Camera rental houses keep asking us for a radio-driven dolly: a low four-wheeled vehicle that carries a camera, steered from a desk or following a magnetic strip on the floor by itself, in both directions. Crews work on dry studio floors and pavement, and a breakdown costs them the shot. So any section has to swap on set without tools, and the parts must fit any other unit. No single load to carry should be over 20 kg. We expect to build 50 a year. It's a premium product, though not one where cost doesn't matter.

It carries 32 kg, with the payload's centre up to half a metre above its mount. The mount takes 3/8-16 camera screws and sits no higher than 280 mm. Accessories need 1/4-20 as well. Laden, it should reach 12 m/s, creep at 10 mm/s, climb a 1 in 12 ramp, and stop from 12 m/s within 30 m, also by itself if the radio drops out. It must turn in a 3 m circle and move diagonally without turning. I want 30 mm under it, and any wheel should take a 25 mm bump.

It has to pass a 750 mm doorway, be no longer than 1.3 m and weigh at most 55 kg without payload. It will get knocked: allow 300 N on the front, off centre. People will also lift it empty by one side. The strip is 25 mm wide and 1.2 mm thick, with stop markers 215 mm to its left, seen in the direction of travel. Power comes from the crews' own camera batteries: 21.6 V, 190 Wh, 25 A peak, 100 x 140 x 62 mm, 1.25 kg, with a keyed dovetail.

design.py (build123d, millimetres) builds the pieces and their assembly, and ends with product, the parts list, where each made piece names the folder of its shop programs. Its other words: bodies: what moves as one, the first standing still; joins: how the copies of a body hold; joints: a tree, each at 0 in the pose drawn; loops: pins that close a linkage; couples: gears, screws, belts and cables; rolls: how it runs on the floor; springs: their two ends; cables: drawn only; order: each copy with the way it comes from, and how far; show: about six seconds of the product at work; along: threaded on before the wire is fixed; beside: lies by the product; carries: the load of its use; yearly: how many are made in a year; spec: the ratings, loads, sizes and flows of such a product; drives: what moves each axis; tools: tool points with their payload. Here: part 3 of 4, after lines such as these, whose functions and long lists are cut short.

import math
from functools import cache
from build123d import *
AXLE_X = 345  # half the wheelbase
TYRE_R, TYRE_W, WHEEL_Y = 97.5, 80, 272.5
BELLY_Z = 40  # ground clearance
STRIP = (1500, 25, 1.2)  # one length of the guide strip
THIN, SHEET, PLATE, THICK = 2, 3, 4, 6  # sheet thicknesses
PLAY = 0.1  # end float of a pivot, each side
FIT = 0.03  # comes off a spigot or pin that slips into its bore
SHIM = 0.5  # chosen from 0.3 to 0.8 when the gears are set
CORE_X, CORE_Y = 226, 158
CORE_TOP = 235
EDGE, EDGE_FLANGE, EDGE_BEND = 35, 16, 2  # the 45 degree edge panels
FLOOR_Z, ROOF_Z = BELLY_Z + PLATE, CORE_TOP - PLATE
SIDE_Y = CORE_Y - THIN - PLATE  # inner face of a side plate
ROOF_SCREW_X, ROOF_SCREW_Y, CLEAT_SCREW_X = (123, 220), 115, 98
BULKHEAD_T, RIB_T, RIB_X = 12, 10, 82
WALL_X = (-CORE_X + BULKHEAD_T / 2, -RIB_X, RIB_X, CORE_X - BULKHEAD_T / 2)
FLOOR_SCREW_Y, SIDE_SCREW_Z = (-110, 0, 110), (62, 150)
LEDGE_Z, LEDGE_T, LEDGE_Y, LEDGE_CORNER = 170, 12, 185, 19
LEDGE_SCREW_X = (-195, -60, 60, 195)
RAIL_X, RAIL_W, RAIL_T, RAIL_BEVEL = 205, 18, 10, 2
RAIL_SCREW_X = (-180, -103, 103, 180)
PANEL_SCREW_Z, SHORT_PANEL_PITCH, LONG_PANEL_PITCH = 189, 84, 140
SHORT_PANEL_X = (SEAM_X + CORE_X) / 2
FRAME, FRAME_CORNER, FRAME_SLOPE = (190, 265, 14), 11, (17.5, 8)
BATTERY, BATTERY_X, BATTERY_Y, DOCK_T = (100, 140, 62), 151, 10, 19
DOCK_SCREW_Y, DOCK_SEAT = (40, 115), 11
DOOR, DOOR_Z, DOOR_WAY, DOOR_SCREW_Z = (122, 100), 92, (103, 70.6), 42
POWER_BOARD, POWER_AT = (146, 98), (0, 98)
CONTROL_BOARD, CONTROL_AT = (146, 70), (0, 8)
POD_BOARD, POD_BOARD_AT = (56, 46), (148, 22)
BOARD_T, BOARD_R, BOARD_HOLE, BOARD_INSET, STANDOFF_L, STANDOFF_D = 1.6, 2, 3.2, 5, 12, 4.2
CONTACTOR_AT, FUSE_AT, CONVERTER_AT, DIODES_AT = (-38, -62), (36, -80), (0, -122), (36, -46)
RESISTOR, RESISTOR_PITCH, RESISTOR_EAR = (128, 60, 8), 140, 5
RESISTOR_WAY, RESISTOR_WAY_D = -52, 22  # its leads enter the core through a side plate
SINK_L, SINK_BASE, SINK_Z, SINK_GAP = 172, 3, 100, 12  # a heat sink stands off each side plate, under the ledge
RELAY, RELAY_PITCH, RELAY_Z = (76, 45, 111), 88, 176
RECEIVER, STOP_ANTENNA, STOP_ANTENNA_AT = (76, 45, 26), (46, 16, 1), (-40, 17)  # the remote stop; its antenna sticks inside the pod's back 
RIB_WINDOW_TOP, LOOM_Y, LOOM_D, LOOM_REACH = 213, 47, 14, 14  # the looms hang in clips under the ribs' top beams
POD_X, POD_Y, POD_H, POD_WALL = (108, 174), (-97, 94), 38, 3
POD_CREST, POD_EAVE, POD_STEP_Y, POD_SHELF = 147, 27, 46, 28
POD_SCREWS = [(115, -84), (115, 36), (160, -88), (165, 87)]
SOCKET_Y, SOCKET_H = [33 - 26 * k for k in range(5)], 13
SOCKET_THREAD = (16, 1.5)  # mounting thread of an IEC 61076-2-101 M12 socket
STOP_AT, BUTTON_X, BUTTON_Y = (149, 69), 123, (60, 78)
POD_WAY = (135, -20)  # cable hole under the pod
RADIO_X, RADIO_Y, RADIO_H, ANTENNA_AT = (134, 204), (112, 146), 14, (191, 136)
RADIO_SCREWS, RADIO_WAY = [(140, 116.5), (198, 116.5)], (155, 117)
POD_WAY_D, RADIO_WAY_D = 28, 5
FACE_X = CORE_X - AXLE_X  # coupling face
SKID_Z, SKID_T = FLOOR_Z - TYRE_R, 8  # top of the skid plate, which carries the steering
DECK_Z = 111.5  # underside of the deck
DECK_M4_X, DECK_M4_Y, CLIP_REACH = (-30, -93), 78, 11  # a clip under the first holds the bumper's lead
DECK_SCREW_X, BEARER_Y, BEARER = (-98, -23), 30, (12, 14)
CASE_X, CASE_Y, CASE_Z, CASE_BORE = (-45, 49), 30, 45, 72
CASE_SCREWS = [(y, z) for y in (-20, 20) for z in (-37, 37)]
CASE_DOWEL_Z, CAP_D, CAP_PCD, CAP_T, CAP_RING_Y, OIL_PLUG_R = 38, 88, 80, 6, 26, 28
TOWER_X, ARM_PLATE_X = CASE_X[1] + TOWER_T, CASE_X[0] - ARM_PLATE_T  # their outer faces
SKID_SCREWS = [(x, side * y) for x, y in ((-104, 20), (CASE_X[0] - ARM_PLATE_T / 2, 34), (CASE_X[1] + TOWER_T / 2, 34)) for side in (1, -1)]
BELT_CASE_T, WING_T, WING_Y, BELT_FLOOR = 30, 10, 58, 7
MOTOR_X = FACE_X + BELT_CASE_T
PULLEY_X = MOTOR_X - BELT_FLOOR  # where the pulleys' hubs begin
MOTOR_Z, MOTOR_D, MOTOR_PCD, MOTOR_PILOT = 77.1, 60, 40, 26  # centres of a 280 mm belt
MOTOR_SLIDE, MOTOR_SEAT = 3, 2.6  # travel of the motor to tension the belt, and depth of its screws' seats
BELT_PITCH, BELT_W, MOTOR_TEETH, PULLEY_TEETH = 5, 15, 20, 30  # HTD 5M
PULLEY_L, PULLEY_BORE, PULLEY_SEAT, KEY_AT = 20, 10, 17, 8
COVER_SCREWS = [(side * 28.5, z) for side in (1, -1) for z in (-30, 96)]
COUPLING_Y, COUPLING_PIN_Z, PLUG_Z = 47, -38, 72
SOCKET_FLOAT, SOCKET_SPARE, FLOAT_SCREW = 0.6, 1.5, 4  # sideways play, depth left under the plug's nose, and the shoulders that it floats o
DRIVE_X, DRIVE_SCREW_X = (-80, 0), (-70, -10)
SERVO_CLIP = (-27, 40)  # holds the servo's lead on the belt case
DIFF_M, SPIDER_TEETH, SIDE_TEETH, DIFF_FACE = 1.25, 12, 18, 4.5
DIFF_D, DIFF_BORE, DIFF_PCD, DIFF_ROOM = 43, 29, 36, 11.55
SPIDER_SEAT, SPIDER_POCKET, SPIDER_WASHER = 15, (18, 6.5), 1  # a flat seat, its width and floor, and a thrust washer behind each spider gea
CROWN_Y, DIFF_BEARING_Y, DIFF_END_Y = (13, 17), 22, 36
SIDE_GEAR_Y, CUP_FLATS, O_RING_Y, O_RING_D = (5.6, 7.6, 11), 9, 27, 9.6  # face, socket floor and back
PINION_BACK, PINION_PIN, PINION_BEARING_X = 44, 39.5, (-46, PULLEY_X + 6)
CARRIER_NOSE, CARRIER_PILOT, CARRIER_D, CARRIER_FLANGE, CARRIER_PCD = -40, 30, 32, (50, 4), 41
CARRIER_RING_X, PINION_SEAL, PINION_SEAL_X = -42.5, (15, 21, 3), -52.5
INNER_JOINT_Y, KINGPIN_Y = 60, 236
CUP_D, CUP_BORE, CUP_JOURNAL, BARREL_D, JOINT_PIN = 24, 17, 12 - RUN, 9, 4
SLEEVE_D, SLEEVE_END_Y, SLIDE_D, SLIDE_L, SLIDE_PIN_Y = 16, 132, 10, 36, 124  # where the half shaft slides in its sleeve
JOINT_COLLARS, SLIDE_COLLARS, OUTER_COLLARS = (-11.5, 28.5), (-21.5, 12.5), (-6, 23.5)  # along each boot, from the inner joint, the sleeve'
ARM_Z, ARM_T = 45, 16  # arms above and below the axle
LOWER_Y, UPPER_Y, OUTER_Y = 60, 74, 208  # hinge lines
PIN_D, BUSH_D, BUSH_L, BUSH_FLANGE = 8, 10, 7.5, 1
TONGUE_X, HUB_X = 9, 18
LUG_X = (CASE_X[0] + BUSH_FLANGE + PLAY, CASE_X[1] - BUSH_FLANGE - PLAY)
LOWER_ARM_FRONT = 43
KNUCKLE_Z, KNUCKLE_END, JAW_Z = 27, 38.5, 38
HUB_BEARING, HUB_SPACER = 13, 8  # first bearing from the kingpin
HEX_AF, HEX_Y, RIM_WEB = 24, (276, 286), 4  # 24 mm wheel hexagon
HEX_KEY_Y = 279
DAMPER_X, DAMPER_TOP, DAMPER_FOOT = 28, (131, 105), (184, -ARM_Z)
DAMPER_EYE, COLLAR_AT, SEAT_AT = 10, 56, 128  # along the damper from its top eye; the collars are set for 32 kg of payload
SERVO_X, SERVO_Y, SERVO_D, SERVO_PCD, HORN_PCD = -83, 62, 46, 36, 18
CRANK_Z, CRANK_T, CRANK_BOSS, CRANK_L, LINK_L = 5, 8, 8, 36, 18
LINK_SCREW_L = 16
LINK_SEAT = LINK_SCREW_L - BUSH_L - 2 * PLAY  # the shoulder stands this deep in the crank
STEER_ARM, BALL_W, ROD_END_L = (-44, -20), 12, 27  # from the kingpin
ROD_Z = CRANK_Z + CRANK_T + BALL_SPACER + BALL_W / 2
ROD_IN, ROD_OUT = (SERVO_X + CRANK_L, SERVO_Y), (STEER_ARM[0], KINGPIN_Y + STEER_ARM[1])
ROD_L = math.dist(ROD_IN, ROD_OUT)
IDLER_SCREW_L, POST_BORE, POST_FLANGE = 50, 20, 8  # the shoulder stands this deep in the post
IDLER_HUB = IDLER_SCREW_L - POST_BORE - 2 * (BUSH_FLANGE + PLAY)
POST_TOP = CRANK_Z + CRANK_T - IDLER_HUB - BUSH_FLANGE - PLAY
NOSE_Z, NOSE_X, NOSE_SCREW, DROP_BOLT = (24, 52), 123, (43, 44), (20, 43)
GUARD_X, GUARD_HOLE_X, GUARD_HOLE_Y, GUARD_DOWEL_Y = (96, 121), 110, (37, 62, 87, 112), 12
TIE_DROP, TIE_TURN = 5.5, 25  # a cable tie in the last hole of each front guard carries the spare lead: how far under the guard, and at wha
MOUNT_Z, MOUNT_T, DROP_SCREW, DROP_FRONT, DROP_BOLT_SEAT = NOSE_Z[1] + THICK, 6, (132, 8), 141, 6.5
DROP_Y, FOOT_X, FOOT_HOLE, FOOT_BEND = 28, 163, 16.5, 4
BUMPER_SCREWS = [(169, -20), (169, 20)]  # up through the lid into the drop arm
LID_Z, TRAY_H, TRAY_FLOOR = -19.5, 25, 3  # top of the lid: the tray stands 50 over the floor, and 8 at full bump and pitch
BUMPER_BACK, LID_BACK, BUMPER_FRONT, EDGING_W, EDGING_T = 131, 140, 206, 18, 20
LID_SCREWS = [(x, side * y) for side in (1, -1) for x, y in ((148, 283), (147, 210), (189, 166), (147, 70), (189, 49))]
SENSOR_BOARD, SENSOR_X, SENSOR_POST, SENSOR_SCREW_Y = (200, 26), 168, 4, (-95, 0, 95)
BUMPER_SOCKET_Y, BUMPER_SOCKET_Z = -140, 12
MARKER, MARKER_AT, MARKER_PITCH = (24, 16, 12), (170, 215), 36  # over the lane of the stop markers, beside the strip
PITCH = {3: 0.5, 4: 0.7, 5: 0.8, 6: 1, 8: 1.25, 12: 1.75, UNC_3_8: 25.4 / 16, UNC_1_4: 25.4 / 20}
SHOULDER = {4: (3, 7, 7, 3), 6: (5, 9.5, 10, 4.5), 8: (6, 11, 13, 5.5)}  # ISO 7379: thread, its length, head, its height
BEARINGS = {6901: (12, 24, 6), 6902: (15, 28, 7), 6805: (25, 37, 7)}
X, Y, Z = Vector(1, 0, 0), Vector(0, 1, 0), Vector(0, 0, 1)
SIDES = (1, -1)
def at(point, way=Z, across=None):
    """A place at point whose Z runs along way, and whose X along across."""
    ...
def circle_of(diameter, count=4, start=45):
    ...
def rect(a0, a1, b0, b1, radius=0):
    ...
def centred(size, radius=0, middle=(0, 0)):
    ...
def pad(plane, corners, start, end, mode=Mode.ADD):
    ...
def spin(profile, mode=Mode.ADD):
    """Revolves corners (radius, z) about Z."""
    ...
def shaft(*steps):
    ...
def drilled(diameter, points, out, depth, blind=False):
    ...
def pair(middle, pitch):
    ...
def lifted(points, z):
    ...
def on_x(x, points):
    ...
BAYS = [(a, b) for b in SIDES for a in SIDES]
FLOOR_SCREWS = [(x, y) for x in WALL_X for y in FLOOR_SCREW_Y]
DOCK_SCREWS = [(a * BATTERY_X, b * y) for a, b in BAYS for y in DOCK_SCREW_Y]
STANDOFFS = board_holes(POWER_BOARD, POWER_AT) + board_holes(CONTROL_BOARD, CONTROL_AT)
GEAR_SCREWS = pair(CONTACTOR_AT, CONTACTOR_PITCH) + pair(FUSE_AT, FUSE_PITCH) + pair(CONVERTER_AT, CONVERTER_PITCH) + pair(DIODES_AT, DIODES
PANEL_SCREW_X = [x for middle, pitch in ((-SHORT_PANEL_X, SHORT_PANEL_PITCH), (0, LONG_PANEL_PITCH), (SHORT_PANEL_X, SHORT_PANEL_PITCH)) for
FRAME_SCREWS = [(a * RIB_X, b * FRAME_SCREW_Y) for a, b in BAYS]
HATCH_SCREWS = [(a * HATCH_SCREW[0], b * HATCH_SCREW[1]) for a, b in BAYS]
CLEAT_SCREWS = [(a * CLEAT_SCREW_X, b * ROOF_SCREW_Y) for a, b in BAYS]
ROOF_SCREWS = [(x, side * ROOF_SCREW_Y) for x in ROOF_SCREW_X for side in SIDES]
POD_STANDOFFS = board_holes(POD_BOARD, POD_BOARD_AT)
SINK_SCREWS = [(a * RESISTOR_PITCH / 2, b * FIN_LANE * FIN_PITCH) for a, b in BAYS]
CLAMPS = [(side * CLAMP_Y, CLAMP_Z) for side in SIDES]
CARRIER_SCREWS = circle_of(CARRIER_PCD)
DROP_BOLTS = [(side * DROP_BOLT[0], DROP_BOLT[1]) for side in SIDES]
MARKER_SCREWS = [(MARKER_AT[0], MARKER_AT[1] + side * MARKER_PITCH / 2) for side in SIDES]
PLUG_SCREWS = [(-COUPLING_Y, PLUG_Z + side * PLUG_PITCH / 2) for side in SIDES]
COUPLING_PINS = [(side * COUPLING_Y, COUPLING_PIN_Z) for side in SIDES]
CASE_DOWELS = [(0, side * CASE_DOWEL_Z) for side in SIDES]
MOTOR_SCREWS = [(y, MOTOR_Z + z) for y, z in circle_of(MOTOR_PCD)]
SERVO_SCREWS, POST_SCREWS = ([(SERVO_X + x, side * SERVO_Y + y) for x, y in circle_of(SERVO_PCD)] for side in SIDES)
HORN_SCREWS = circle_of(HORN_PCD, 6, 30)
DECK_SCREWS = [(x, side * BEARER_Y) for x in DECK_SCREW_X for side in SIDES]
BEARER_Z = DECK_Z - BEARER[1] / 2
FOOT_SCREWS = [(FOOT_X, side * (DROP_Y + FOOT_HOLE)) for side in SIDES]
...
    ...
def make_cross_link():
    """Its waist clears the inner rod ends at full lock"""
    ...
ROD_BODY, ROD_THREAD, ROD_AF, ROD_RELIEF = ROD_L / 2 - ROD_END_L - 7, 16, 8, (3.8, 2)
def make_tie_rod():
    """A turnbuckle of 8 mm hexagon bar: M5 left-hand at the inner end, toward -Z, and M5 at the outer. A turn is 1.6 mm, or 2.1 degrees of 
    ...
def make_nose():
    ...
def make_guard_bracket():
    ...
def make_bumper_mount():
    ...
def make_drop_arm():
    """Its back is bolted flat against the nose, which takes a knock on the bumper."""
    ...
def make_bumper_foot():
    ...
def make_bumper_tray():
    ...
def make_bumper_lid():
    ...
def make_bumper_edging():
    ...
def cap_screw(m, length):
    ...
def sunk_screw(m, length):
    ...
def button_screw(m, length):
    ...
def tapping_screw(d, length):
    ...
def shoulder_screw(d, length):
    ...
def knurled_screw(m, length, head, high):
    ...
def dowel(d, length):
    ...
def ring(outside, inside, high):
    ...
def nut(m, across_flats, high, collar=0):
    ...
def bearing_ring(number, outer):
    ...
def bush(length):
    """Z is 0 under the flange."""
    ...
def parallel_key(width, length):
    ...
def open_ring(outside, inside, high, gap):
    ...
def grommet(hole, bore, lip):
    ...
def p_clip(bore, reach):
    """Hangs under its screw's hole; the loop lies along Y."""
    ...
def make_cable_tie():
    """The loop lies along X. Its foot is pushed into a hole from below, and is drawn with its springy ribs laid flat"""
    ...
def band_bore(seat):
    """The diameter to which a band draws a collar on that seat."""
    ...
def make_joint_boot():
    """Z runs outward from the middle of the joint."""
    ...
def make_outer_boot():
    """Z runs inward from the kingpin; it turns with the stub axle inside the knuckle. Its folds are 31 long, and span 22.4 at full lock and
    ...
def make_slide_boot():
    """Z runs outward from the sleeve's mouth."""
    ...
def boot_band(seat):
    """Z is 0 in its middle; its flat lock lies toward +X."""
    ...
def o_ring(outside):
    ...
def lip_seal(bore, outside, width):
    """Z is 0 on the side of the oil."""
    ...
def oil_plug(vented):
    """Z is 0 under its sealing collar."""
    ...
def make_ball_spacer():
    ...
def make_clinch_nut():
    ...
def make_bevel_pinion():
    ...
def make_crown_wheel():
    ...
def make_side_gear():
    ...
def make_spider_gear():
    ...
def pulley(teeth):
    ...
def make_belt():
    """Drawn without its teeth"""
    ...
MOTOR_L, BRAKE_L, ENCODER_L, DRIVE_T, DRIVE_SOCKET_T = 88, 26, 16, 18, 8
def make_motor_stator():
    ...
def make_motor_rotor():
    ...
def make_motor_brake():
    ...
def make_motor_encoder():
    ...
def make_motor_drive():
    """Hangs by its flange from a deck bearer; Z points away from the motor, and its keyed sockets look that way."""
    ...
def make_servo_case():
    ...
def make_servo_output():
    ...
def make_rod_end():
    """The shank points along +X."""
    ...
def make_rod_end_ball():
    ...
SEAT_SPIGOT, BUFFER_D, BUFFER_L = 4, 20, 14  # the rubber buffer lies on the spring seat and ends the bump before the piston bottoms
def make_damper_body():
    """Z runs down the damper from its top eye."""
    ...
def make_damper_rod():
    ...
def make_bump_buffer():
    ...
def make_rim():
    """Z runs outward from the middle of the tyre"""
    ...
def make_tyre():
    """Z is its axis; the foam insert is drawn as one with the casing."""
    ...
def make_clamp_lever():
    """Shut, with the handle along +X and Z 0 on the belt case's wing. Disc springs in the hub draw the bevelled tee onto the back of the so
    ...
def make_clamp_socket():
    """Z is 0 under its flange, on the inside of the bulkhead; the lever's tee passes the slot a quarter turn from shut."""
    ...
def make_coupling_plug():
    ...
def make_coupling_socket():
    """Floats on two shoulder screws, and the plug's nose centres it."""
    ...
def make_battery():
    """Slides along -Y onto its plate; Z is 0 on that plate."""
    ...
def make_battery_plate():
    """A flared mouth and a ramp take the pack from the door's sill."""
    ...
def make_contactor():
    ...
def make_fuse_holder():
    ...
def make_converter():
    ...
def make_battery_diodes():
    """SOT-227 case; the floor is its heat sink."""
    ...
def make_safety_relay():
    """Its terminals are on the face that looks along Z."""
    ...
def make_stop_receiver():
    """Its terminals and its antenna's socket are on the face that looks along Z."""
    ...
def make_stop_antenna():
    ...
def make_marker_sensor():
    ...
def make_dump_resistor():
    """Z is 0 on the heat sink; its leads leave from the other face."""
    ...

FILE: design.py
def make_stop_button():
    """Z is 0 on the panel."""
    with BuildPart() as part:
        spin([(0, -38), (10.5, -38), (10.5, -14), (11, -14), (11, 0), (14.5, 0), (14.5, 4), (9, 5), (9, 10), (17.5, 11, 1), (17.5, 19, 4), (10, 21, 3), (8, 20), (0, 20)])
    return part.part


def make_push_button():
    with BuildPart() as part:
        shaft((11, -22, -10), (12, -10, 0), (14, 0, 1.5, 0, 0.5), (10, 1.5, 3.5, 0, 0.8))
    return part.part


def make_panel_socket():
    with BuildPart() as part:
        shaft((13, -16, -10), (SOCKET_THREAD[0], -10, 0), (19, 0, 4, 0, 0.8))
        drilled(12, [(0, 0, 4)], Z, 8)
    return part.part


def make_lead_plug():
    """Z is 0 on the socket's mouth."""
    with BuildPart() as part:
        shaft((12, -7, 0, 0.5), (15, 0, 16, 0.6, 0.6), (13.5, 16, 18), (14.5, 18, 25, 0.5, 1.5))
    return part.part


def make_plug_boot():
    with BuildPart() as part:
        spin([(0, 0), (5.5, 0), (5.5, 6), (3.8, 24), (0, 24)])
    return part.part


def make_radio():
    """Z is 0 on its top; the stub antenna stands at the origin."""
    with BuildPart() as part:
        pad(Plane.XY, rect(-50, 8, -12, 6, 2), -9, 0)
        shaft((10, 0, 12, 0, 1.5))
    return part.part


def make_floor_strip():
    with BuildPart() as part:
        pad(Plane.XY, centred(STRIP[:2]), 0, STRIP[2])
    return part.part


# ---- Places

ENDS = [Rot(0, 0, turn) * Pos(AXLE_X, 0, TYRE_R) for turn in (0, 180)]
WALLS = [Rot(0, 0, turn) * at((0, -SIDE_Y, 0), -Y) for turn in (0, 180)]  # near and far side plate
FLANKS = [Rot(0, 0, turn) for turn in (180, 0)]
BAY_PLACES = [Pos(a * BATTERY_X, b * BATTERY_Y, FLOOR_Z + DOCK_T) * Rot(0, 0, 90 - 90 * b) for a, b in BAYS]
PANEL_PLACES = [at((x, CORE_Y, CORE_TOP - EDGE), -(Y + Z).normalized(), -X) for x in (0, -SHORT_PANEL_X, SHORT_PANEL_X)]
BOARD_Z = BELLY_Z + STANDOFF_L
STANDOFF_PLACES = [Pos(x, y, BELLY_Z) for x, y in STANDOFFS] + [at((x, y, CORE_TOP), -Z) for x, y in POD_STANDOFFS]
POD_BOARD_PLACE = at((*POD_BOARD_AT, CORE_TOP - STANDOFF_L), -Z)
RELAY_PLACE, RECEIVER_PLACE = (at((way * (CORE_X - BULKHEAD_T), way * LOOM_Y, RELAY_Z), X * -way, Z) for way in (-1, 1))
STOP_ANTENNA_PLACE = at((POD_X[0] + POD_WALL, STOP_ANTENNA_AT[0], CORE_TOP + STOP_ANTENNA_AT[1]), X)
SINK_BACK = PLATE + SINK_GAP  # from the side plate's inner face
LOOM_CLIPS = [at((a * RIB_X, b * (LOOM_Y - LOOM_REACH), RIB_WINDOW_TOP), Z, Y * b) for a in SIDES for b in SIDES]
POD_SOCKETS = [at((POD_X[1], y, CORE_TOP + SOCKET_H), X) for y in SOCKET_Y]
POD_BUTTONS = [Pos(BUTTON_X, y, CORE_TOP + POD_SHELF) for y in BUTTON_Y]
STOP_PLACE = Pos(*STOP_AT, CORE_TOP + POD_SHELF)
BUMPER_SOCKETS = [end * at((BUMPER_BACK, way * BUMPER_SOCKET_Y, TRAY_Z + BUMPER_SOCKET_Z), -X) for end, way in zip(ENDS, SIDES)]

BLANK_SOCKETS = [end * at((BUMPER_BACK, -way * BUMPER_SOCKET_Y, TRAY_Z + BUMPER_SOCKET_Z), -X) for end, way in zip(ENDS, SIDES)]
LEAD_CLIPS = [end * Pos(DECK_M4_X[0], -way * DECK_M4_Y, DECK_Z) for end, way in zip(ENDS, SIDES)] + [end * at((MOTOR_X, *SERVO_CLIP), -X, -Y) for end in ENDS]
LEAD_TIES = [Pos(GUARD_HOLE_X, side * GUARD_HOLE_Y[-1], NOSE_Z[1]) * Rot(0, 0, -side * TIE_TURN) for side in SIDES]  # on the front end
PLUGS = [place * Pos(0, 0, 4) for place in (POD_SOCKETS[0], POD_SOCKETS[3], *BUMPER_SOCKETS)]
PINION = at((0, 0, 0), -X, Y)
MOTOR = at((MOTOR_X, 0, MOTOR_Z), -X, Z)
HUBS = [at((PULLEY_X, 0, 0), -X, Y), at((PULLEY_X, 0, MOTOR_Z), -X, Z)]  # of the two pulleys
LINK_X, LINK_Z = SERVO_X + LINK_L, CRANK_Z + CRANK_T + CRANK_BOSS + BUSH_FLANGE + PLAY
ARMS = ((LOWER_Y, -ARM_Z), (UPPER_Y, ARM_Z))


def on_ends(part, *places):
    return [end * place * part for end in ENDS for place in places or [Location()]]


def on_corners(part, places):
    """places gives the list of places on one side of an axle."""
    return on_ends(part, *[place for side in SIDES for place in places(side)])


def on_walls(part, points, way=Z):
    return [wall * at(point, way) * part for wall in WALLS for point in points]


def facing(points, way):
    return [at(point, way) for point in points]


def on_axle(*ys):
    return lambda side: [at((0, side * y, 0), Y * side) for y in ys]


def turned_over(z):
    return lambda side: [Pos(0, 0, z) * Rot(90 - 90 * side, 0, 0)]


def on_kingpin(side):
    return [Rot(0, 0, 90 - 90 * side) * Pos(0, KINGPIN_Y, 0)]


def damper_way(side):
    return Vector(0, side * (DAMPER_FOOT[0] - DAMPER_TOP[0]), DAMPER_FOOT[1] - DAMPER_TOP[1]).normalized()


def on_damper(*spots):
    return lambda side: [at((DAMPER_X, side * DAMPER_TOP[0], DAMPER_TOP[1]), damper_way(side)) * Pos(0, 0, along) for along in spots]


def rod_balls(side):
    return [Vector(x, side * y, ROD_Z) for x, y in (ROD_IN, ROD_OUT)]


def rod_ends(side):
    """Each ball's middle, and the way from it along the tie rod."""
    inner, outer = rod_balls(side)
    return [(inner, (outer - inner).normalized()), (outer, (inner - outer).normalized())]


def at_balls(which, z=0, way=Z):
    """Over or under the inner (0) or the outer (1) ball of a tie rod."""
    return lambda side: [at(rod_balls(side)[which] + Z * z, way)]


def along_rod(which, along, shank=False):
    """On the tie rod's line from its inner (0) or its outer (1) ball; that line is Z, or X for a rod end's shank."""
    return lambda side: [at(ball + way * along, *((Z, way) if shank else (way, Z))) for ball, way in [rod_ends(side)[which]]]


def arm_bushes(side):
    return [at((x, side * y, z), out) for inner, z in ARMS for x, y, out in ((LUG_X[0], inner, -X), (LUG_X[1], inner, X), (-TONGUE_X, OUTER_Y, -X), (TONGUE_X, OUTER_Y, X))]


def clip_places(side):
    slack = PLAY + (CLIP_GROOVE - CLIP_T) / 2
    spots = [(ARM_PLATE_X - slack, y, z) for y, z in ARMS] + [(-HUB_X - slack, OUTER_Y, z) for _, z in ARMS] + [(CASE_X[1] - STUD_CLIP - slack + PLAY, *DAMPER_TOP)]
    return [at((x, side * y, z), -X, -Z if z > 0 else Z) for x, y, z in spots]


if __name__ == "__main__":
    hub_bearings = on_axle(KINGPIN_Y + HUB_BEARING, KINGPIN_Y + STUB_SEAT - BEARINGS[6902][2])
    pinion_bearings = facing([(x, 0, 0) for x in PINION_BEARING_X], -X)
    shaft_joints = lambda side: [(0, side * y, 0) for y in (INNER_JOINT_Y, KINGPIN_Y)]
    long_panel, short_panel, ledge, rail, rib, bulkhead = make_long_edge_panel(), make_short_edge_panel(), make_ledge(), make_side_rail(), make_core_rib(), make_core_bulkhead()
    battery, dock, socket, button, plug, tail, clip = make_battery(), make_battery_plate(), make_panel_socket(), make_push_button(), make_lead_plug(), make_plug_boot(), p_clip(6, CLIP_REACH)
    cleat = make_roof_cleat()
    assembly = Compound(children=[
        Pos(0, 0, BELLY_Z) * make_core_floor(),  # Core floor-1
        *[Rot(0, 0, turn) * Pos(WALL_X[3], 0, 0) * bulkhead for turn in (0, 180)],  # Core bulkhead
        *[Pos(side * RIB_X, 0, 0) * rib for side in SIDES],  # Core rib
        *[at((x, y, BELLY_Z), -Z) * sunk_screw(5, 12) for x, y in FLOOR_SCREWS],  # Floor screw
        *on_walls(make_core_side(), [(0, 0, 0)]),  # Core side
        *on_walls(button_screw(5, 12), [(x, z, PLATE) for x in WALL_X for z in SIDE_SCREW_Z]),  # Side screw
        *[flank * Pos(0, 0, LEDGE_Z) * ledge for flank in FLANKS],  # Ledge
        *on_walls(cap_screw(5, 12), [(x, LEDGE_Z + LEDGE_T / 2, 0) for x in LEDGE_SCREW_X], -Z),  # Ledge screw
        *[flank * PANEL_PLACES[0] * long_panel for flank in FLANKS],  # Long edge panel
        *[flank * place * short_panel for flank in FLANKS for place in PANEL_PLACES[1:]],  # Short edge panel
        *on_walls(button_screw(4, 6), [(x, PANEL_SCREW_Z, PLATE + THIN) for x in PANEL_SCREW_X]),  # Panel screw
        *[flank * Pos(0, LEDGE_Y - RAIL_W / 2, LEDGE_Z + LEDGE_T) * rail for flank in FLANKS],  # Side rail
        *[flank * Pos(x, LEDGE_Y - RAIL_W / 2, LEDGE_Z + LEDGE_T + RAIL_T - 5.5) * cap_screw(5, 16) for flank in FLANKS for x in RAIL_SCREW_X],  # Rail screw
        *on_walls(make_battery_door(), [(side * BATTERY_X, DOOR_Z, PLATE) for side in SIDES]),  # Battery door
        *on_walls(make_door_pad(), [(side * BATTERY_X, DOOR_Z, PLATE) for side in SIDES], -Z),  # Door pad
        *on_walls(knurled_screw(4, 6, 14, 8), [(a * BATTERY_X, DOOR_Z + b * DOOR_SCREW_Z, PLATE + THIN) for a in SIDES for b in SIDES]),  # Door screw
        *on_walls(make_heat_sink(), [(0, SINK_Z, SINK_BACK)]),  # Heat sink
        *on_walls(ring(8, 4.3, SINK_GAP), [(x, SINK_Z + z, PLATE) for x, z in SINK_SCREWS]),  # Sink spacer
        *on_walls(button_screw(4, 20), [(x, SINK_Z + z, SINK_BACK + SINK_BASE) for x, z in SINK_SCREWS]),  # Sink screw
        *on_walls(make_dump_resistor(), [(0, SINK_Z, SINK_BACK)], -Z),  # Dump resistor
        *on_walls(button_screw(4, 8), lifted(pair((0, SINK_Z), RESISTOR_PITCH), SINK_BACK + SINK_BASE)),  # Resistor screw
        *on_walls(grommet(RESISTOR_WAY_D, 11, 1.5), [(RESISTOR_WAY, SINK_Z, 0)]),  # Resistor grommet
        *[place * dock for place in BAY_PLACES],  # Battery plate
        *[Pos(x, y, FLOOR_Z + DOCK_T - DOCK_SEAT) * sunk_screw(4, 12) for x, y in DOCK_SCREWS],  # Battery plate screw
        *[place * battery for place in BAY_PLACES],  # Battery
        *[place * ring(STANDOFF_D, 3, STANDOFF_L) for place in STANDOFF_PLACES],  # Standoff
        Pos(*POWER_AT, BOARD_Z) * make_power_board(),  # Power board-1
        Pos(*CONTROL_AT, BOARD_Z) * make_controller_board(),  # Controller board-1
        POD_BOARD_PLACE * make_pod_board(),  # Pod board-1
        *[place * Pos(0, 0, STANDOFF_L + BOARD_T) * button_screw(3, 6) for place in STANDOFF_PLACES],  # Board screw
        Pos(*CONTACTOR_AT, FLOOR_Z) * make_contactor(),  # Contactor-1
        Pos(*FUSE_AT, FLOOR_Z) * make_fuse_holder(),  # Main fuse-1
        Pos(*CONVERTER_AT, FLOOR_Z) * make_converter(),  # Converter-1
        Pos(*DIODES_AT, FLOOR_Z) * make_battery_diodes(),  # Battery diodes-1
        *[Pos(x, y, FLOOR_Z + 4) * button_screw(4, 8) for x, y in GEAR_SCREWS],  # Equipment screw
        RELAY_PLACE * make_safety_relay(),  # Safety relay-1
        RECEIVER_PLACE * make_stop_receiver(),  # Stop receiver-1
        *[place * Pos(x, y, 4) * button_screw(4, 10) for place in (RECEIVER_PLACE, RELAY_PLACE) for x, y in pair((0, 0), RELAY_PITCH)],  # Relay screw
        *[place * p_clip(LOOM_D, LOOM_REACH) for place in LOOM_CLIPS],  # Loom clip
        *[place * at((0, 0, -1), -Z) * button_screw(4, 8) for place in LOOM_CLIPS],  # Loom clip screw
        *on_ends(make_clamp_socket(), *[at(point, -X, Z) for point in on_x(FACE_X - BULKHEAD_T, CLAMPS)]),  # Clamp socket
        *on_ends(make_coupling_socket(), at((FACE_X - BULKHEAD_T, -COUPLING_Y, PLUG_Z), -X)),  # Coupling socket
        *on_ends(shoulder_screw(FLOAT_SCREW, FLOAT_SCREW), *facing(on_x(FACE_X - BULKHEAD_T - FLOAT_SCREW, PLUG_SCREWS), -X)),  # Socket screw
        Pos(0, 0, ROOF_Z) * make_core_top(),  # Core top-1
        *[Rot(0, 0, turn) * Pos(0, side * ROOF_SCREW_Y, ROOF_Z - THICK / 2) * cleat for turn in (0, 180) for side in SIDES],  # Roof cleat
        *[Pos(x, y, CORE_TOP) * sunk_screw(3, 10) for x, y in CLEAT_SCREWS],  # Cleat screw
        Pos(0, 0, ROOF_Z) * make_pod_panel(),  # Pod panel-1
        Rot(0, 0, 180) * Pos(0, 0, ROOF_Z) * make_roof_panel(),  # Roof panel-1
        *[Rot(0, 0, turn) * Pos(x, y, CORE_TOP) * sunk_screw(4, 10) for turn in (0, 180) for x, y in ROOF_SCREWS],  # Roof screw
        Pos(*POD_WAY, ROOF_Z) * grommet(POD_WAY_D, 24, 1.5),  # Pod grommet-1
        Pos(*RADIO_WAY, ROOF_Z) * grommet(RADIO_WAY_D, 3, 0.8),  # Radio grommet-1
        Pos(0, 0, CORE_TOP) * make_recess_panel(),  # Recess panel-1
        *[Pos(x, y, CORE_TOP + SHEET) * sunk_screw(3, 8) for x, y in HATCH_SCREWS],  # Hatch screw
        Pos(0, 0, CORE_TOP) * make_central_frame(),  # Central frame-1
        *[Pos(x, y, CORE_TOP + FRAME[2] - 6.5) * cap_screw(6, 25) for x, y in FRAME_SCREWS],  # Frame screw
        Pos(0, 0, CORE_TOP) * make_connector_pod(),  # Connector pod-1
        *[at((x, y, ROOF_Z), -Z) * tapping_screw(3.5, 13) for x, y in POD_SCREWS],  # Pod screw
        STOP_ANTENNA_PLACE * make_stop_antenna(),  # Stop antenna-1
        STOP_PLACE * make_stop_button(),  # Stop button-1
        STOP_PLACE * Pos(0, 0, -POD_WALL - 5) * ring(28, 22, 5),  # Stop button nut-1
        POD_BUTTONS[0] * button,  # Power button-1
        POD_BUTTONS[1] * button,  # Arming button-1
        *[place * socket for place in POD_SOCKETS],  # Pod socket
        *[place * Pos(0, 0, -POD_WALL - 3) * ring(16, 12, 3) for place in POD_BUTTONS],  # Button nut
        *[place * Pos(0, 0, -POD_WALL - 3) * ring(20, SOCKET_THREAD[0], 3) for place in POD_SOCKETS],  # Socket nut
        Pos(0, 0, CORE_TOP) * make_radio_pod(),  # Radio pod-1
        Pos(*ANTENNA_AT, CORE_TOP + RADIO_H - 2) * make_radio(),  # Radio-1
        *[at((x, y, ROOF_Z), -Z) * tapping_screw(3, 10) for x, y in RADIO_SCREWS],  # Radio pod screw
        *on_ends(make_gear_case()),  # Gear case
        *on_corners(make_bearing_cap(), on_axle(0)),  # Bearing cap
        *on_corners(lip_seal(25, 32, 4), on_axle(DIFF_BEARING_Y + BEARINGS[6805][2] + 1)),  # Lip seal
        *on_corners(make_cap_shim(), on_axle(CASE_Y)),  # Cap shim
        *on_corners(o_ring(CASE_BORE), on_axle(CAP_RING_Y)),  # Cap O-ring
        *on_ends(oil_plug(False), at((0, CASE_Y + CAP_T, -OIL_PLUG_R), Y)),  # Drain plug
        *on_ends(oil_plug(True), at((0, -CASE_Y - CAP_T, OIL_PLUG_R), -Y)),  # Breather plug
        *on_corners(cap_screw(4, 16), lambda side: facing([(x, side * (CASE_Y + CAP_T), z) for x, z in circle_of(CAP_PCD)], Y * side)),  # Bearing cap screw
        *on_corners(bearing_ring(6805, True), on_axle(DIFF_BEARING_Y)),  # Differential bearing outer
        *on_corners(bearing_ring(6805, False), on_axle(DIFF_BEARING_Y)),  # Differential bearing inner
        *on_ends(make_differential_case(), at((0, 0, 0), -Y)),  # Differential case
        *on_ends(make_differential_cover(), at((0, 0, 0), Y)),  # Differential cover
        *on_ends(make_crown_wheel(), at((0, 0, 0), Y)),  # Crown wheel
        *on_ends(sunk_screw(3, 16), *facing([(x, DIFF_BEARING_Y - 1, z) for x, z in circle_of(DIFF_PCD)], Y)),  # Crown wheel screw
        *on_ends(dowel(5, 40), at((-20, 0, 0), X)),  # Spider pin
        *on_corners(make_spider_gear(), lambda side: [at((0, 0, 0), X * side)]),  # Spider gear
        *on_corners(ring(10, 5 + FIT, SPIDER_WASHER), lambda side: [at((side * SPIDER_SEAT, 0, 0), X * -side)]),  # Spider washer
        *on_corners(make_side_gear(), lambda side: [at((0, 0, 0), Y * side) * Rot(0, 0, 180 / SIDE_TEETH)]),  # Side gear
        *on_corners(ring(18, 12 + FIT, SHIM), on_axle(DIFF_ROOM - SHIM)),  # Side gear shim
        *on_corners(sunk_screw(3, 8), lambda side: [at((0, side * SIDE_GEAR_Y[0], 0), Y * -side)]),  # Side gear screw
        *on_corners(make_drive_cup(), on_axle(0)),  # Drive cup
        *on_corners(o_ring(12), on_axle(O_RING_Y)),  # Cup O-ring
        *on_ends(make_pinion_carrier(), PINION),  # Pinion carrier
        *on_ends(make_pinion_shim(), PINION * Pos(0, 0, -CASE_X[0])),  # Pinion shim
        *on_ends(o_ring(CARRIER_PILOT), PINION * Pos(0, 0, -CARRIER_RING_X)),  # Carrier O-ring
        *on_ends(lip_seal(*PINION_SEAL), PINION * Pos(0, 0, -PINION_SEAL_X)),  # Pinion seal
        *on_ends(sunk_screw(3, 10), *facing(on_x(CASE_X[0] - SHIM - CARRIER_FLANGE[1], CARRIER_SCREWS), -X)),  # Carrier screw
        *on_ends(make_pinion_shaft(), PINION),  # Pinion shaft
        *on_ends(make_bevel_pinion(), PINION),  # Bevel pinion
        *on_ends(dowel(3, 18), at((-PINION_PIN, -9, 0), Y)),  # Pinion pin
        *on_ends(bearing_ring(6901, True), *pinion_bearings),  # Pinion bearing outer
        *on_ends(bearing_ring(6901, False), *pinion_bearings),  # Pinion bearing inner
        *on_ends(make_pinion_spacer(), at((PINION_BEARING_X[0] - BEARINGS[6901][2], 0, 0), -X)),  # Pinion spacer
        *on_ends(make_arm_bulkhead(), Pos(ARM_PLATE_X, 0, 0)),  # Arm bulkhead
        *on_ends(cap_screw(5, 20), *facing(on_x(ARM_PLATE_X, CASE_SCREWS), -X)),  # Bulkhead screw
        *on_ends(dowel(4, 14), *[at((x - out.X * 6.5, y, z), out) for x, out in zip(CASE_X, (-X, X)) for y, z in CASE_DOWELS]),  # Case dowel
        *on_ends(make_shock_tower(), Pos(CASE_X[1], 0, 0)),  # Shock tower
        *on_ends(cap_screw(5, 16), *facing(on_x(TOWER_X - 5.5, CASE_SCREWS + [(side * BEARER_Y, BEARER_Z) for side in SIDES]), X)),  # Tower screw
        *on_ends(make_belt_case(), Pos(FACE_X, 0, 0)),  # Belt case
        *on_ends(make_coupling_pin(), *facing(on_x(FACE_X + WING_T, COUPLING_PINS), -X)),  # Coupling pin
        *on_ends(make_coupling_plug(), at((FACE_X + WING_T, -COUPLING_Y, PLUG_Z), X)),  # Coupling plug
        *on_ends(cap_screw(3, 8), *facing(on_x(FACE_X + WING_T + 2, PLUG_SCREWS), X)),  # Plug screw
        *on_ends(make_clamp_lever(), *[at(point, X, Z) for point in on_x(FACE_X + WING_T, CLAMPS)]),  # Clamp lever
        *on_ends(make_motor_stator(), MOTOR),  # Motor stator
        *on_ends(make_motor_rotor(), MOTOR),  # Motor rotor
        *on_ends(make_motor_brake(), MOTOR * Pos(0, 0, -MOTOR_L)),  # Motor brake
        *on_ends(make_motor_encoder(), MOTOR * Pos(0, 0, -MOTOR_L - BRAKE_L)),  # Motor encoder
        *on_ends(button_screw(4, 12), *facing(on_x(PULLEY_X + MOTOR_SEAT, MOTOR_SCREWS), -X)),  # Motor screw
        *on_ends(pulley(PULLEY_TEETH), HUBS[0]),  # Pinion pulley
        *on_ends(pulley(MOTOR_TEETH), HUBS[1]),  # Motor pulley
        *on_ends(parallel_key(3, 10), *[hub * Pos(PULLEY_BORE / 2 - 1.8, 0, KEY_AT) for hub in HUBS]),  # Pulley key
        *on_ends(ring(12, 4.3, 1), *[hub * Pos(0, 0, PULLEY_SEAT) for hub in HUBS]),  # Pulley washer
        *on_ends(button_screw(4, 10), *[hub * Pos(0, 0, PULLEY_SEAT + 1) for hub in HUBS]),  # Pulley screw
        *on_ends(make_belt(), at((PULLEY_X - 3.25, 0, 0), -X, Z)),  # Belt
        *on_ends(make_belt_cover(), at((FACE_X + 0.1, 0, 0), X)),  # Belt cover
        *on_ends(sunk_screw(3, 6), *facing(on_x(FACE_X + 0.1, COVER_SCREWS), -X)),  # Belt cover screw
        *on_ends(make_skid_plate(), Pos(0, 0, SKID_Z - SKID_T)),  # Skid plate
        *on_ends(sunk_screw(5, 16), *facing(lifted(SKID_SCREWS, SKID_Z - SKID_T), -Z)),  # Skid screw
        *on_ends(make_servo_case(), Pos(SERVO_X, SERVO_Y, SKID_Z)),  # Servo case
        *on_ends(make_servo_output(), Pos(SERVO_X, SERVO_Y, CRANK_Z)),  # Servo output
        *on_ends(sunk_screw(4, 16), *facing(lifted(SERVO_SCREWS + POST_SCREWS, SKID_Z - SKID_T), -Z)),  # Steering screw
        *on_ends(make_servo_crank(), Pos(SERVO_X, SERVO_Y, CRANK_Z)),  # Servo crank
        *on_ends(cap_screw(3, 12), *[Pos(SERVO_X + x, SERVO_Y + y, CRANK_Z + CRANK_T) for x, y in HORN_SCREWS]),  # Crank screw
        *on_ends(make_idler_post(), Pos(SERVO_X, -SERVO_Y, SKID_Z)),  # Idler post
        *on_ends(make_idler_crank(), Pos(SERVO_X, -SERVO_Y, CRANK_Z)),  # Idler crank
        *on_ends(bush(BUSH_L), Pos(SERVO_X, -SERVO_Y, CRANK_Z + CRANK_T), at((SERVO_X, -SERVO_Y, CRANK_Z + CRANK_T - IDLER_HUB), -Z)),  # Idler bush
        *on_ends(shoulder_screw(8, IDLER_SCREW_L), Pos(SERVO_X, -SERVO_Y, POST_TOP - POST_BORE + IDLER_SCREW_L)),  # Idler screw
        *on_ends(make_cross_link(), Pos(LINK_X, 0, LINK_Z)),  # Cross link
        *on_corners(bush(BUSH_L), lambda side: [at((LINK_X, side * SERVO_Y, LINK_Z), -Z)]),  # Link bush
        *on_corners(shoulder_screw(PIN_D, LINK_SCREW_L), lambda side: [Pos(LINK_X, side * SERVO_Y, CRANK_Z + CRANK_T + CRANK_BOSS - LINK_SEAT + LINK_SCREW_L)]),  # Link screw
        *on_corners(make_tie_rod(), along_rod(0, ROD_L / 2)),  # Tie rod
        *on_corners(nut(5, 8, 2.5), along_rod(0, ROD_END_L)),  # Left-hand tie rod nut
        *on_corners(nut(5, 8, 2.5), along_rod(1, ROD_END_L)),  # Tie rod nut
        *on_corners(make_rod_end(), along_rod(0, 0, shank=True)),  # Left-hand rod end
        *on_corners(make_rod_end(), along_rod(1, 0, shank=True)),  # Rod end
        *on_corners(make_rod_end_ball(), at_balls(0)),  # Left-hand rod end ball
        *on_corners(make_rod_end_ball(), at_balls(1)),  # Rod end ball
        *on_corners(make_ball_spacer(), lambda side: [Pos(ball.X, ball.Y, CRANK_Z + CRANK_T) for ball in rod_balls(side)]),  # Ball spacer
        *on_corners(button_screw(5, 30), at_balls(0, CRANK_Z - ROD_Z, -Z)),  # Inner ball screw
        *on_corners(nut(5, 8, 4.7, 1.5), at_balls(0, BALL_W / 2)),  # Inner ball nut
        *on_corners(button_screw(5, 25), at_balls(1, BALL_W / 2)),  # Rod end screw
        *on_corners(make_lower_arm(), turned_over(-ARM_Z)),  # Lower arm
        *on_corners(make_upper_arm(), turned_over(ARM_Z)),  # Upper arm
        *on_corners(bush(BUSH_L), arm_bushes),  # Arm bush
        *on_corners(make_inner_hinge_pin(), lambda side: facing([(TOWER_X, side * y, z) for y, z in ARMS], -X)),  # Inner hinge pin
        *on_corners(make_outer_hinge_pin(), lambda side: facing([(HUB_X, side * OUTER_Y, z) for _, z in ARMS], -X)),  # Outer hinge pin
        *on_corners(open_ring(12, 6, CLIP_T, 5.2), clip_places),  # E-clip
        *on_corners(make_hub_carrier(), on_kingpin),  # Hub carrier
        *on_corners(bush(10), lambda side: [at((0, side * KINGPIN_Y, up * JAW_GAP), Z * -up) for up in SIDES]),  # Kingpin bush
        *on_corners(make_knuckle(), on_kingpin),  # Knuckle
        *on_corners(shoulder_screw(8, 12), lambda side: [at((0, side * KINGPIN_Y, up * (KNUCKLE_Z + 12)), Z * up) for up in SIDES]),  # Kingpin screw
        *on_corners(bearing_ring(6902, True), hub_bearings),  # Hub bearing outer
        *on_corners(bearing_ring(6902, False), hub_bearings),  # Hub bearing inner
        *on_corners(make_hub_outer_spacer(), on_axle(KINGPIN_Y + HUB_BEARING + BEARINGS[6902][2])),  # Hub outer spacer
        *on_corners(make_hub_inner_spacer(), on_axle(KINGPIN_Y + HUB_BEARING + BEARINGS[6902][2])),  # Hub inner spacer
        *on_corners(open_ring(HUB_GROOVE[0], 24.5, 1.2, 6), on_axle(KINGPIN_Y + STUB_SEAT + 0.05)),  # Hub circlip
        *on_corners(make_stub_axle(), on_axle(KINGPIN_Y)),  # Stub axle
        *on_corners(make_shaft_sleeve(), on_axle(INNER_JOINT_Y)),  # Shaft sleeve
        *on_corners(make_half_shaft(), lambda side: [at((0, side * KINGPIN_Y, 0), Y * -side)]),  # Half shaft
        *on_corners(dowel(JOINT_PIN, SLEEVE_D), lambda side: [at((-SLEEVE_D / 2, side * SLIDE_PIN_Y, 0), X)]),  # Slide pin

        *on_corners(make_slide_boot(), on_axle(SLEEVE_END_Y)),  # Slide boot
        *on_corners(make_joint_boot(), on_axle(INNER_JOINT_Y)),  # Joint boot
        *on_corners(make_outer_boot(), lambda side: [at((0, side * KINGPIN_Y, 0), Y * -side)]),  # Outer boot
        *on_corners(boot_band(CUP_D), on_axle(INNER_JOINT_Y + JOINT_COLLARS[0], KINGPIN_Y - OUTER_COLLARS[0])),  # Cup band
        *on_corners(boot_band(SLEEVE_D), on_axle(INNER_JOINT_Y + JOINT_COLLARS[1], SLEEVE_END_Y + SLIDE_COLLARS[0])),  # Sleeve band
        *on_corners(boot_band(SHAFT_D), on_axle(SLEEVE_END_Y + SLIDE_COLLARS[1], KINGPIN_Y - OUTER_COLLARS[1])),  # Shaft band
        *on_corners(make_joint_barrel(), lambda side: facing(shaft_joints(side), Z)),  # Joint barrel
        *on_corners(dowel(JOINT_PIN, CUP_D), lambda side: [at(point, X) * Pos(0, 0, -CUP_D / 2) for point in shaft_joints(side)]),  # Joint pin
        *on_corners(parallel_key(4, 10), lambda side: [at((3.5, side * HEX_KEY_Y, 0), Y * side)]),  # Wheel key
        *on_corners(make_wheel_hexagon(), on_axle(KINGPIN_Y)),  # Wheel hexagon
        *on_corners(make_rim(), on_axle(WHEEL_Y)),  # Rim
        *on_corners(make_tyre(), on_axle(WHEEL_Y)),  # Tyre
        *on_corners(ring(24, 13, 2.5), on_axle(HEX_Y[1] + RIM_WEB)),  # Wheel washer
        *on_corners(nut(12, 18, 10.8, 3.6), on_axle(HEX_Y[1] + RIM_WEB + 2.5)),  # Wheel nut
        *on_corners(make_damper_body(), on_damper(0)),  # Damper body
        *on_corners(make_damper_rod(), on_damper(0)),  # Damper rod
        *on_corners(make_bump_buffer(), on_damper(SEAT_AT - SEAT_SPIGOT - BUFFER_L)),  # Bump buffer
        *on_corners(make_spring(), on_damper(COLLAR_AT)),  # Spring
        *on_corners(make_spring_collar(), on_damper(COLLAR_AT - COLLAR_T, COLLAR_AT - 2 * COLLAR_T)),  # Spring collar
        *on_corners(make_damper_stud(), lambda side: [at((CASE_X[1], side * DAMPER_TOP[0], DAMPER_TOP[1]), -X)]),  # Damper stud
        *on_corners(cap_screw(6, 20), lambda side: [at((TOWER_X, side * DAMPER_TOP[0], DAMPER_TOP[1]), X)]),  # Damper stud screw
        *on_corners(shoulder_screw(6, 25), lambda side: [at((LOWER_ARM_FRONT, side * DAMPER_FOOT[0], DAMPER_FOOT[1]), X)]),  # Damper foot screw
        *on_corners(make_deck_bearer(), lambda side: [Pos(0, side * BEARER_Y, BEARER_Z)]),  # Deck bearer
        *on_ends(make_motor_drive(), at((0, -BEARER_Y - BEARER[0] / 2, BEARER_Z), -Y)),  # Motor drive
        *on_ends(cap_screw(4, 12), *facing([(x, -BEARER_Y - BEARER[0] / 2 - 3, BEARER_Z) for x in DRIVE_SCREW_X], -Y)),  # Drive screw
        *on_ends(make_deck(), Pos(0, 0, DECK_Z)),  # Deck
        *on_ends(sunk_screw(6, 30), *facing(lifted(DECK_SCREWS[:2], DECK_Z + THICK), Z)),  # Long deck screw
        *on_ends(sunk_screw(6, 16), *facing(lifted(DECK_SCREWS[2:], DECK_Z + THICK), Z)),  # Short deck screw
        *[place * clip for place in LEAD_CLIPS],  # Lead clip
        *[place * at((0, 0, -1), -Z) * button_screw(4, 6) for place in LEAD_CLIPS],  # Lead clip screw
        *on_ends(make_nose()),  # Nose
        *on_corners(cap_screw(6, 25), lambda side: [at((CASE_X[1], side * NOSE_SCREW[0], NOSE_SCREW[1]), -X)]),  # Nose screw
        *on_corners(dowel(5, 12), lambda side: [Pos(GUARD_HOLE_X, side * GUARD_DOWEL_Y, NOSE_Z[1] - 7)]),  # Guard dowel
        *on_corners(make_guard_bracket(), turned_over(NOSE_Z[1] + THICK / 2)),  # Guard bracket
        *[ENDS[0] * place * make_cable_tie() for place in LEAD_TIES],  # Lead tie
        *on_ends(make_bumper_mount(), Pos(0, 0, MOUNT_Z)),  # Bumper mount
        *on_corners(cap_screw(6, 25), lambda side: [Pos(GUARD_HOLE_X, side * GUARD_HOLE_Y[0], MOUNT_Z + MOUNT_T)]),  # Mount screw
        *on_ends(make_drop_arm()),  # Drop arm
        *on_ends(cap_screw(6, 25), *facing(on_x(DROP_FRONT - DROP_BOLT_SEAT, DROP_BOLTS), X)),  # Drop arm bolt
        *on_corners(cap_screw(6, 16), lambda side: [Pos(DROP_SCREW[0], side * DROP_SCREW[1], MOUNT_Z + MOUNT_T)]),  # Drop arm screw
        *on_corners(make_bumper_foot(), lambda side: [Pos(FOOT_X, side * DROP_Y, LID_Z) * Rot(0, 0, 90 + 90 * side)]),  # Bumper foot
        *on_corners(button_screw(5, 12), lambda side: [at((FOOT_X, side * (DROP_Y + SHEET), LID_Z + FOOT_HOLE), Y * side)]),  # Foot side screw
        *on_ends(button_screw(5, 10), *facing(lifted(FOOT_SCREWS, LID_Z + SHEET), Z)),  # Foot screw
        *on_ends(make_bumper_tray(), Pos(0, 0, TRAY_Z)),  # Bumper tray
        *on_ends(make_bumper_lid(), Pos(0, 0, LID_Z - SHEET)),  # Bumper lid
        *on_ends(button_screw(6, 12), *facing(lifted(BUMPER_SCREWS, LID_Z - SHEET), -Z)),  # Bumper screw
        *on_ends(make_clinch_nut(), *facing(lifted(FOOT_SCREWS, LID_Z - SHEET), -Z)),  # Lid nut
        *on_ends(button_screw(4, 12), *facing(lifted(LID_SCREWS, LID_Z), Z)),  # Lid screw
        *on_ends(make_bumper_edging(), Pos(0, 0, LID_Z - EDGING_T)),  # Bumper edging
        *on_ends(make_sensor_board(), at((SENSOR_X, 0, TRAY_Z + TRAY_FLOOR + SENSOR_POST), Z, Y)),  # Sensor board
        *on_ends(button_screw(3, 8), *[Pos(SENSOR_X - SENSOR_HOLE_Y, y, TRAY_Z + TRAY_FLOOR + SENSOR_POST + BOARD_T) for y in SENSOR_SCREW_Y]),  # Sensor screw
        *on_ends(make_marker_sensor(), at((*MARKER_AT, TRAY_Z + TRAY_FLOOR), Z, Y)),  # Stop marker sensor
        *on_ends(sunk_screw(3, 8), *facing(lifted(MARKER_SCREWS, TRAY_Z), -Z)),  # Marker screw
        *[place * socket for place in BUMPER_SOCKETS + BLANK_SOCKETS],  # Bumper socket
        *[place * plug for place in PLUGS],  # Lead plug
        *[place * Pos(0, 0, 25) * tail for place in PLUGS],  # Plug boot
        Pos(0, 0, 0) * make_floor_strip(),  # Floor strip-1
    ])


# ---- Product

BLACK, GREY, BRIGHT = "#161617 anodised", "#7d7b76 anodised", "aluminium"
AL, AL_STRONG, AL_SHEET, ALLOY_STEEL, STAINLESS = "aluminium 6061-T6", "aluminium 7075-T6", "aluminium 5052-H32", "alloy steel 42CrMo4", "stainless steel 303"
DARK_STEEL, BLACK_PLASTIC = "blackened steel", "#151515 plastic"


def thread(male, d, start, end, pitch=None, left=False):
    return {"male": male, "d": d, "pitch": pitch or PITCH[d], "from": list(start), "to": list(end), **({"left": True} if left else {})}


def on_axis(male, d, start, end, pitch=None):
    return [thread(male, d, (0, 0, start), (0, 0, end), pitch)]


def bought(name, finish=DARK_STEEL, material=None, **more):
    return {"bought": name, "finish": finish, **({"material": material} if material else {}), **more}


def shoulder_piece(d, length):
    m, run = SHOULDER[d][:2]
    return bought(f"ISO 7379 shoulder screw {d} x {length}, M{m}, with locking patch", material="steel", threads=on_axis(True, m, -length, -length - run))


MADE = [
    (AL, BLACK, "Core floor, Core bulkhead, Core rib, Core side, Core top, Roof panel, Pod panel, Roof cleat, Ledge, Central frame, Gear case, Bearing cap, Pinion carrier, Arm bulkhead, Belt case, Skid plate, Deck bearer, Deck, Idler post, Nose, Bumper mount, Drop arm"),
    (AL, "#4b4b4c anodised", "Shock tower"),
    (AL, "#8d8a80 anodised", "Guard bracket"),
    (AL, "#8f979e anodised", "Side rail"),
    (AL, BRIGHT, "Spring collar"),
    (AL_STRONG, BLACK, "Lower arm, Hub carrier, Knuckle, Servo crank, Idler crank, Cross link, Wheel hexagon"),
    (AL_STRONG, "#242425 anodised", "Upper arm"),
    (AL_SHEET, GREY, "Long edge panel, Short edge panel"),
    (AL_SHEET, BLACK, "Battery door, Belt cover, Bumper lid"),
    (AL_SHEET, BRIGHT, "Bumper foot"),
    (ALLOY_STEEL, DARK_STEEL, "Pinion shaft, Differential case, Differential cover, Drive cup, Shaft sleeve, Half shaft, Stub axle, Tie rod"),
    (STAINLESS, "stainless steel", "Inner hinge pin, Outer hinge pin, Damper stud, Coupling pin, Pinion spacer, Hub inner spacer, Hub outer spacer"),
    ("stainless steel 304", "stainless steel", "Cap shim, Pinion shim"),
    ("phosphor bronze", "bronze", "Joint barrel"),
    ("spring steel", DARK_STEEL, "Spring"),
    ("acetal (POM)", "#222223 plastic", "Recess panel"),
    ("ABS", BLACK_PLASTIC, "Bumper tray"),
    ("PA12", BLACK_PLASTIC, "Connector pod, Radio pod"),
    ("foam", "#303031 rubber", "Bumper edging, Door pad"),
    ("FR4", "green plastic", "Power board, Controller board, Pod board, Sensor board"),
    ("aluminium 6063-T6", BLACK, "Heat sink"),
]
STANDARD = {  # screws in metal are set with medium thread locker, and those in the ABS tray have a nylon patch
    "ISO10642 M3x6": "Belt cover screw", "ISO10642 M3x8": "Side gear screw, Hatch screw, Marker screw", "ISO10642 M3x10": "Carrier screw", "ISO10642 M3x16": "Crown wheel screw",
    "ISO10642 M4x10": "Roof screw", "ISO10642 M4x12": "Battery plate screw", "ISO10642 M4x16": "Steering screw", "ISO10642 M5x12": "Floor screw", "ISO10642 M5x16": "Skid screw",
    "ISO7380 M3x6": "Board screw", "ISO7380 M3x8": "Sensor screw", "ISO7380 M4x6": "Panel screw, Lead clip screw", "ISO7380 M4x8": "Equipment screw, Loom clip screw, Resistor screw", "ISO7380 M4x10": "Pulley screw, Relay screw", "ISO7380 M4x12": "Lid screw, Motor screw",
    "ISO7380 M4x20": "Sink screw", "ISO7380 M5x10": "Foot screw", "ISO7380 M5x12": "Side screw, Foot side screw", "ISO7380 M5x25": "Rod end screw", "ISO7380 M5x30": "Inner ball screw", "ISO7380 M6x12": "Bumper screw",
    "ISO4762 M3x8": "Plug screw", "ISO4762 M3x12": "Crank screw", "ISO4762 M4x12": "Drive screw", "ISO4762 M4x16": "Bearing cap screw", "ISO4762 M5x12": "Ledge screw",
    "ISO4762 M5x16": "Tower screw", "ISO4762 M5x20": "Bulkhead screw", "ISO4762 M6x16": "Drop arm screw", "ISO4762 M6x20": "Damper stud screw", "ISO4762 M6x25": "Frame screw, Nose screw, Mount screw, Drop arm bolt",
    "TAPPING 3.5x13": "Pod screw", "TAPPING 3x10": "Radio pod screw", "ISO4035 M5": "Tie rod nut", "ISO7040 M5": "Inner ball nut",
}
BRIGHT_STANDARD = {
    "ISO10642 M3x10": "Cleat screw", "ISO10642 M6x30": "Long deck screw", "ISO10642 M6x16": "Short deck screw", "ISO4762 M5x16": "Rail screw", "ISO7040 M12": "Wheel nut", "ISO7089 M12": "Wheel washer",
    "ISO2338 3x18": "Pinion pin", "ISO2338 4x14": "Case dowel", "ISO2338 5x12": "Guard dowel",
    "STANDOFF M3x12": "Standoff", "CLINCH M5": "Lid nut", "BEARING 6805": "Differential bearing outer, Differential bearing inner",
    "BEARING 6901": "Pinion bearing outer, Pinion bearing inner", "BEARING 6902": "Hub bearing outer, Hub bearing inner",
}
MOTOR_NAME = "brushless servo motor 48 V 7200 rpm, 1.3 N m and 22 A rated, 2.8 N m and 48 A peak, with 4096-count encoder and spring-applied 24 V 2 N m holding brake"
SERVO_NAME = "geared servo actuator 24 V 4 A peak, 160:1, 12 N m rated, 20 N m peak, with CAN driver and absolute output encoder"
DAMPER_NAME = "oil damper, 159 mm between eyes, 36 mm stroke, with threaded body, spring seat and bump buffer"
ROD_END_NAME, LEFT_ROD_END_NAME = "rod end M5 female, with wide ball", "rod end M5 left-hand female, with wide ball"
PLUG_NAME = "M12 shielded circular plug, 5 pins, 4 A, with boot"
SOCKET_PIECE = bought("M12 circular panel socket, 5 pins, 4 A, M16 x 1.5 mounting", "stainless steel", "brass", grams=16, threads=on_axis(True, SOCKET_THREAD[0], 0, -10, SOCKET_THREAD[1]) + on_axis(False, 12, 4, -4, 1))
PIN_PIECE = lambda size: bought(f"ISO 8734 hardened dowel pin {size}", "steel", "hardened steel")
BUTTON_PIECE = lambda kind: bought(f"12 mm lit {kind} push button 24 V", "#86c8d6 plastic", "PC", grams=8, threads=on_axis(True, 12, 0, -10, 1))
BAND_PIECE = lambda seat: bought(f"wrap-round boot band 4 x 0.5 with flat lock, for {band_bore(seat):g} mm", "stainless steel", "stainless steel", flexible=True)
BUSH_PIECE = lambda size: bought(f"flanged polymer plain bearing {size}", "#3a3a3a plastic", "acetal (POM)")

pieces = {name: {"folder": name.lower().replace(" ", "_"), "material": material, "finish": finish} for material, finish, names in MADE for name in names.split(", ")}
pieces |= {name: bought(size, finish) for table, finish in ((STANDARD, DARK_STEEL), (BRIGHT_STANDARD, "stainless steel")) for size, names in table.items() for name in names.split(", ")}
pieces["Tie rod"]["threads"] = [thread(True, 5, (0, 0, side * (ROD_BODY + ROD_RELIEF[1])), (0, 0, side * (ROD_BODY + ROD_THREAD)), left=side < 0) for side in SIDES]
pieces["Stub axle"]["threads"] = on_axis(True, 12, STUB_THREAD, STUB_END)
pieces["Spring collar"]["threads"] = on_axis(False, COLLAR_THREAD[0], 0, COLLAR_T, COLLAR_THREAD[1])
pieces |= {
    "Motor stator": bought(MOTOR_NAME, BLACK, "steel", grams=950, threads=[thread(False, 4, (x, y, 0), (x, y, -10.5)) for x, y in circle_of(MOTOR_PCD)]),
    "Motor rotor": bought(MOTOR_NAME, "steel", "steel", grams=380, threads=on_axis(False, 4, BELT_FLOOR + PULLEY_SEAT - 0.5, BELT_FLOOR + PULLEY_SEAT - 10.5)),
    "Motor brake": bought(MOTOR_NAME, DARK_STEEL, "steel", grams=280),
    "Motor encoder": bought(MOTOR_NAME, BLACK_PLASTIC, "PA6", grams=50),
    "Motor drive": bought("brushless servo drive 60 V, 25 A rated, 50 A peak, CAN, with brake output, quick-stop and safe torque off inputs, supply current limit and keyed sockets", BLACK, "aluminium", grams=140),
    "Servo case": bought(SERVO_NAME, BLACK, "aluminium", grams=300, threads=[thread(False, 4, (x, y, 0), (x, y, 10)) for x, y in circle_of(SERVO_PCD)]),
    "Servo output": bought(SERVO_NAME, "steel", "steel", grams=40, threads=[thread(False, 3, (x, y, 0), (x, y, -5.9)) for x, y in HORN_SCREWS]),
    "Bevel pinion": bought("hardened bevel pinion, spare of a 1:5 model car's axle, module 1.5, 15 teeth, bore 8, and 10 in the hub, with a 3 mm cross hole", "steel", "hardened steel"),  # shaft, case and cups are drawn to fit these spares
    "Crown wheel": bought("hardened crown wheel, spare of a 1:5 model car's axle, module 1.5, 45 teeth, bore 29 with four holes on 36", "steel", "hardened steel"),
    "Side gear": bought("hardened side gear, spare of a 1:5 model car's differential, module 1.25, 18 teeth, 12 mm socket with flats", "steel", "hardened steel"),
    "Spider gear": bought("hardened spider gear, spare of a 1:5 model car's differential, module 1.25, 12 teeth, bore 5", "steel", "hardened steel"),
    "Spider washer": bought("DIN 988 hardened support washer 5 x 10 x 1", "steel", "hardened steel"),
    "Side gear shim": bought("DIN 988 shim washer 12 x 18 x 0.5", "steel", "hardened steel"),
    "Motor pulley": bought("timing pulley HTD 5M-15, 20 teeth, bore 10 with keyway", BRIGHT, "aluminium"),
    "Pinion pulley": bought("timing pulley HTD 5M-15, 30 teeth, bore 10 with keyway", BRIGHT, "aluminium"),
    "Belt": bought("timing belt HTD 280-5M-15", "black rubber", "rubber"),
    "Pulley key": bought("DIN 6885 parallel key 3 x 3 x 10", "steel", "steel"),
    "Wheel key": bought("DIN 6885 parallel key 4 x 4 x 10", "steel", "steel"),
    "Pulley washer": bought("ISO 7093 large washer 4", "zinc steel", "steel"),
    "Lip seal": bought("radial shaft seal 25 x 32 x 4", "black rubber", "rubber NBR"),
    "Pinion seal": bought("radial shaft seal 15 x 21 x 3", "black rubber", "rubber NBR"),
    "Drain plug": bought("screw plug M8 x 1 with collar and bonded seal", "zinc steel", "steel", threads=on_axis(True, 8, 0, -8, 1)),
    "Breather plug": bought("breather plug M8 x 1 with collar and bonded seal", "brass", "brass", threads=on_axis(True, 8, 0, -8, 1)),
    "Outer boot": bought("beaded grease boot for a 24 mm joint on a 12 mm shaft, 35 degrees", "black rubber", "rubber CR"),
    "Joint boot": bought("beaded grease boot for a 24 mm joint on a 16 mm shaft", "black rubber", "rubber CR"),
    "Slide boot": bought("beaded grease boot for a 16 mm sleeve on a 12 mm shaft", "black rubber", "rubber CR"),
    "Cup band": BAND_PIECE(CUP_D), "Sleeve band": BAND_PIECE(SLEEVE_D), "Shaft band": BAND_PIECE(SHAFT_D),
    "Joint pin": PIN_PIECE("4 x 24"), "Slide pin": PIN_PIECE("4 x 16"), "Spider pin": PIN_PIECE("5 x 40"),
    "Pod grommet": bought("cable grommet for a 28 mm hole in a 4 mm panel", "black rubber", "rubber EPDM"),
    "Radio grommet": bought("cable grommet for a 5 mm hole in a 4 mm panel", "black rubber", "rubber EPDM"),
    "Resistor grommet": bought("split cable grommet for a 22 mm hole in a 4 mm panel", "black rubber", "silicone"),
    "Sink spacer": bought("heat-insulating spacer 4.3 x 8 x 12", BLACK_PLASTIC, "PPS-GF40"),
    "Lead clip": bought("P-clip for a 6 mm cable, M4", BLACK_PLASTIC, "PA6"),
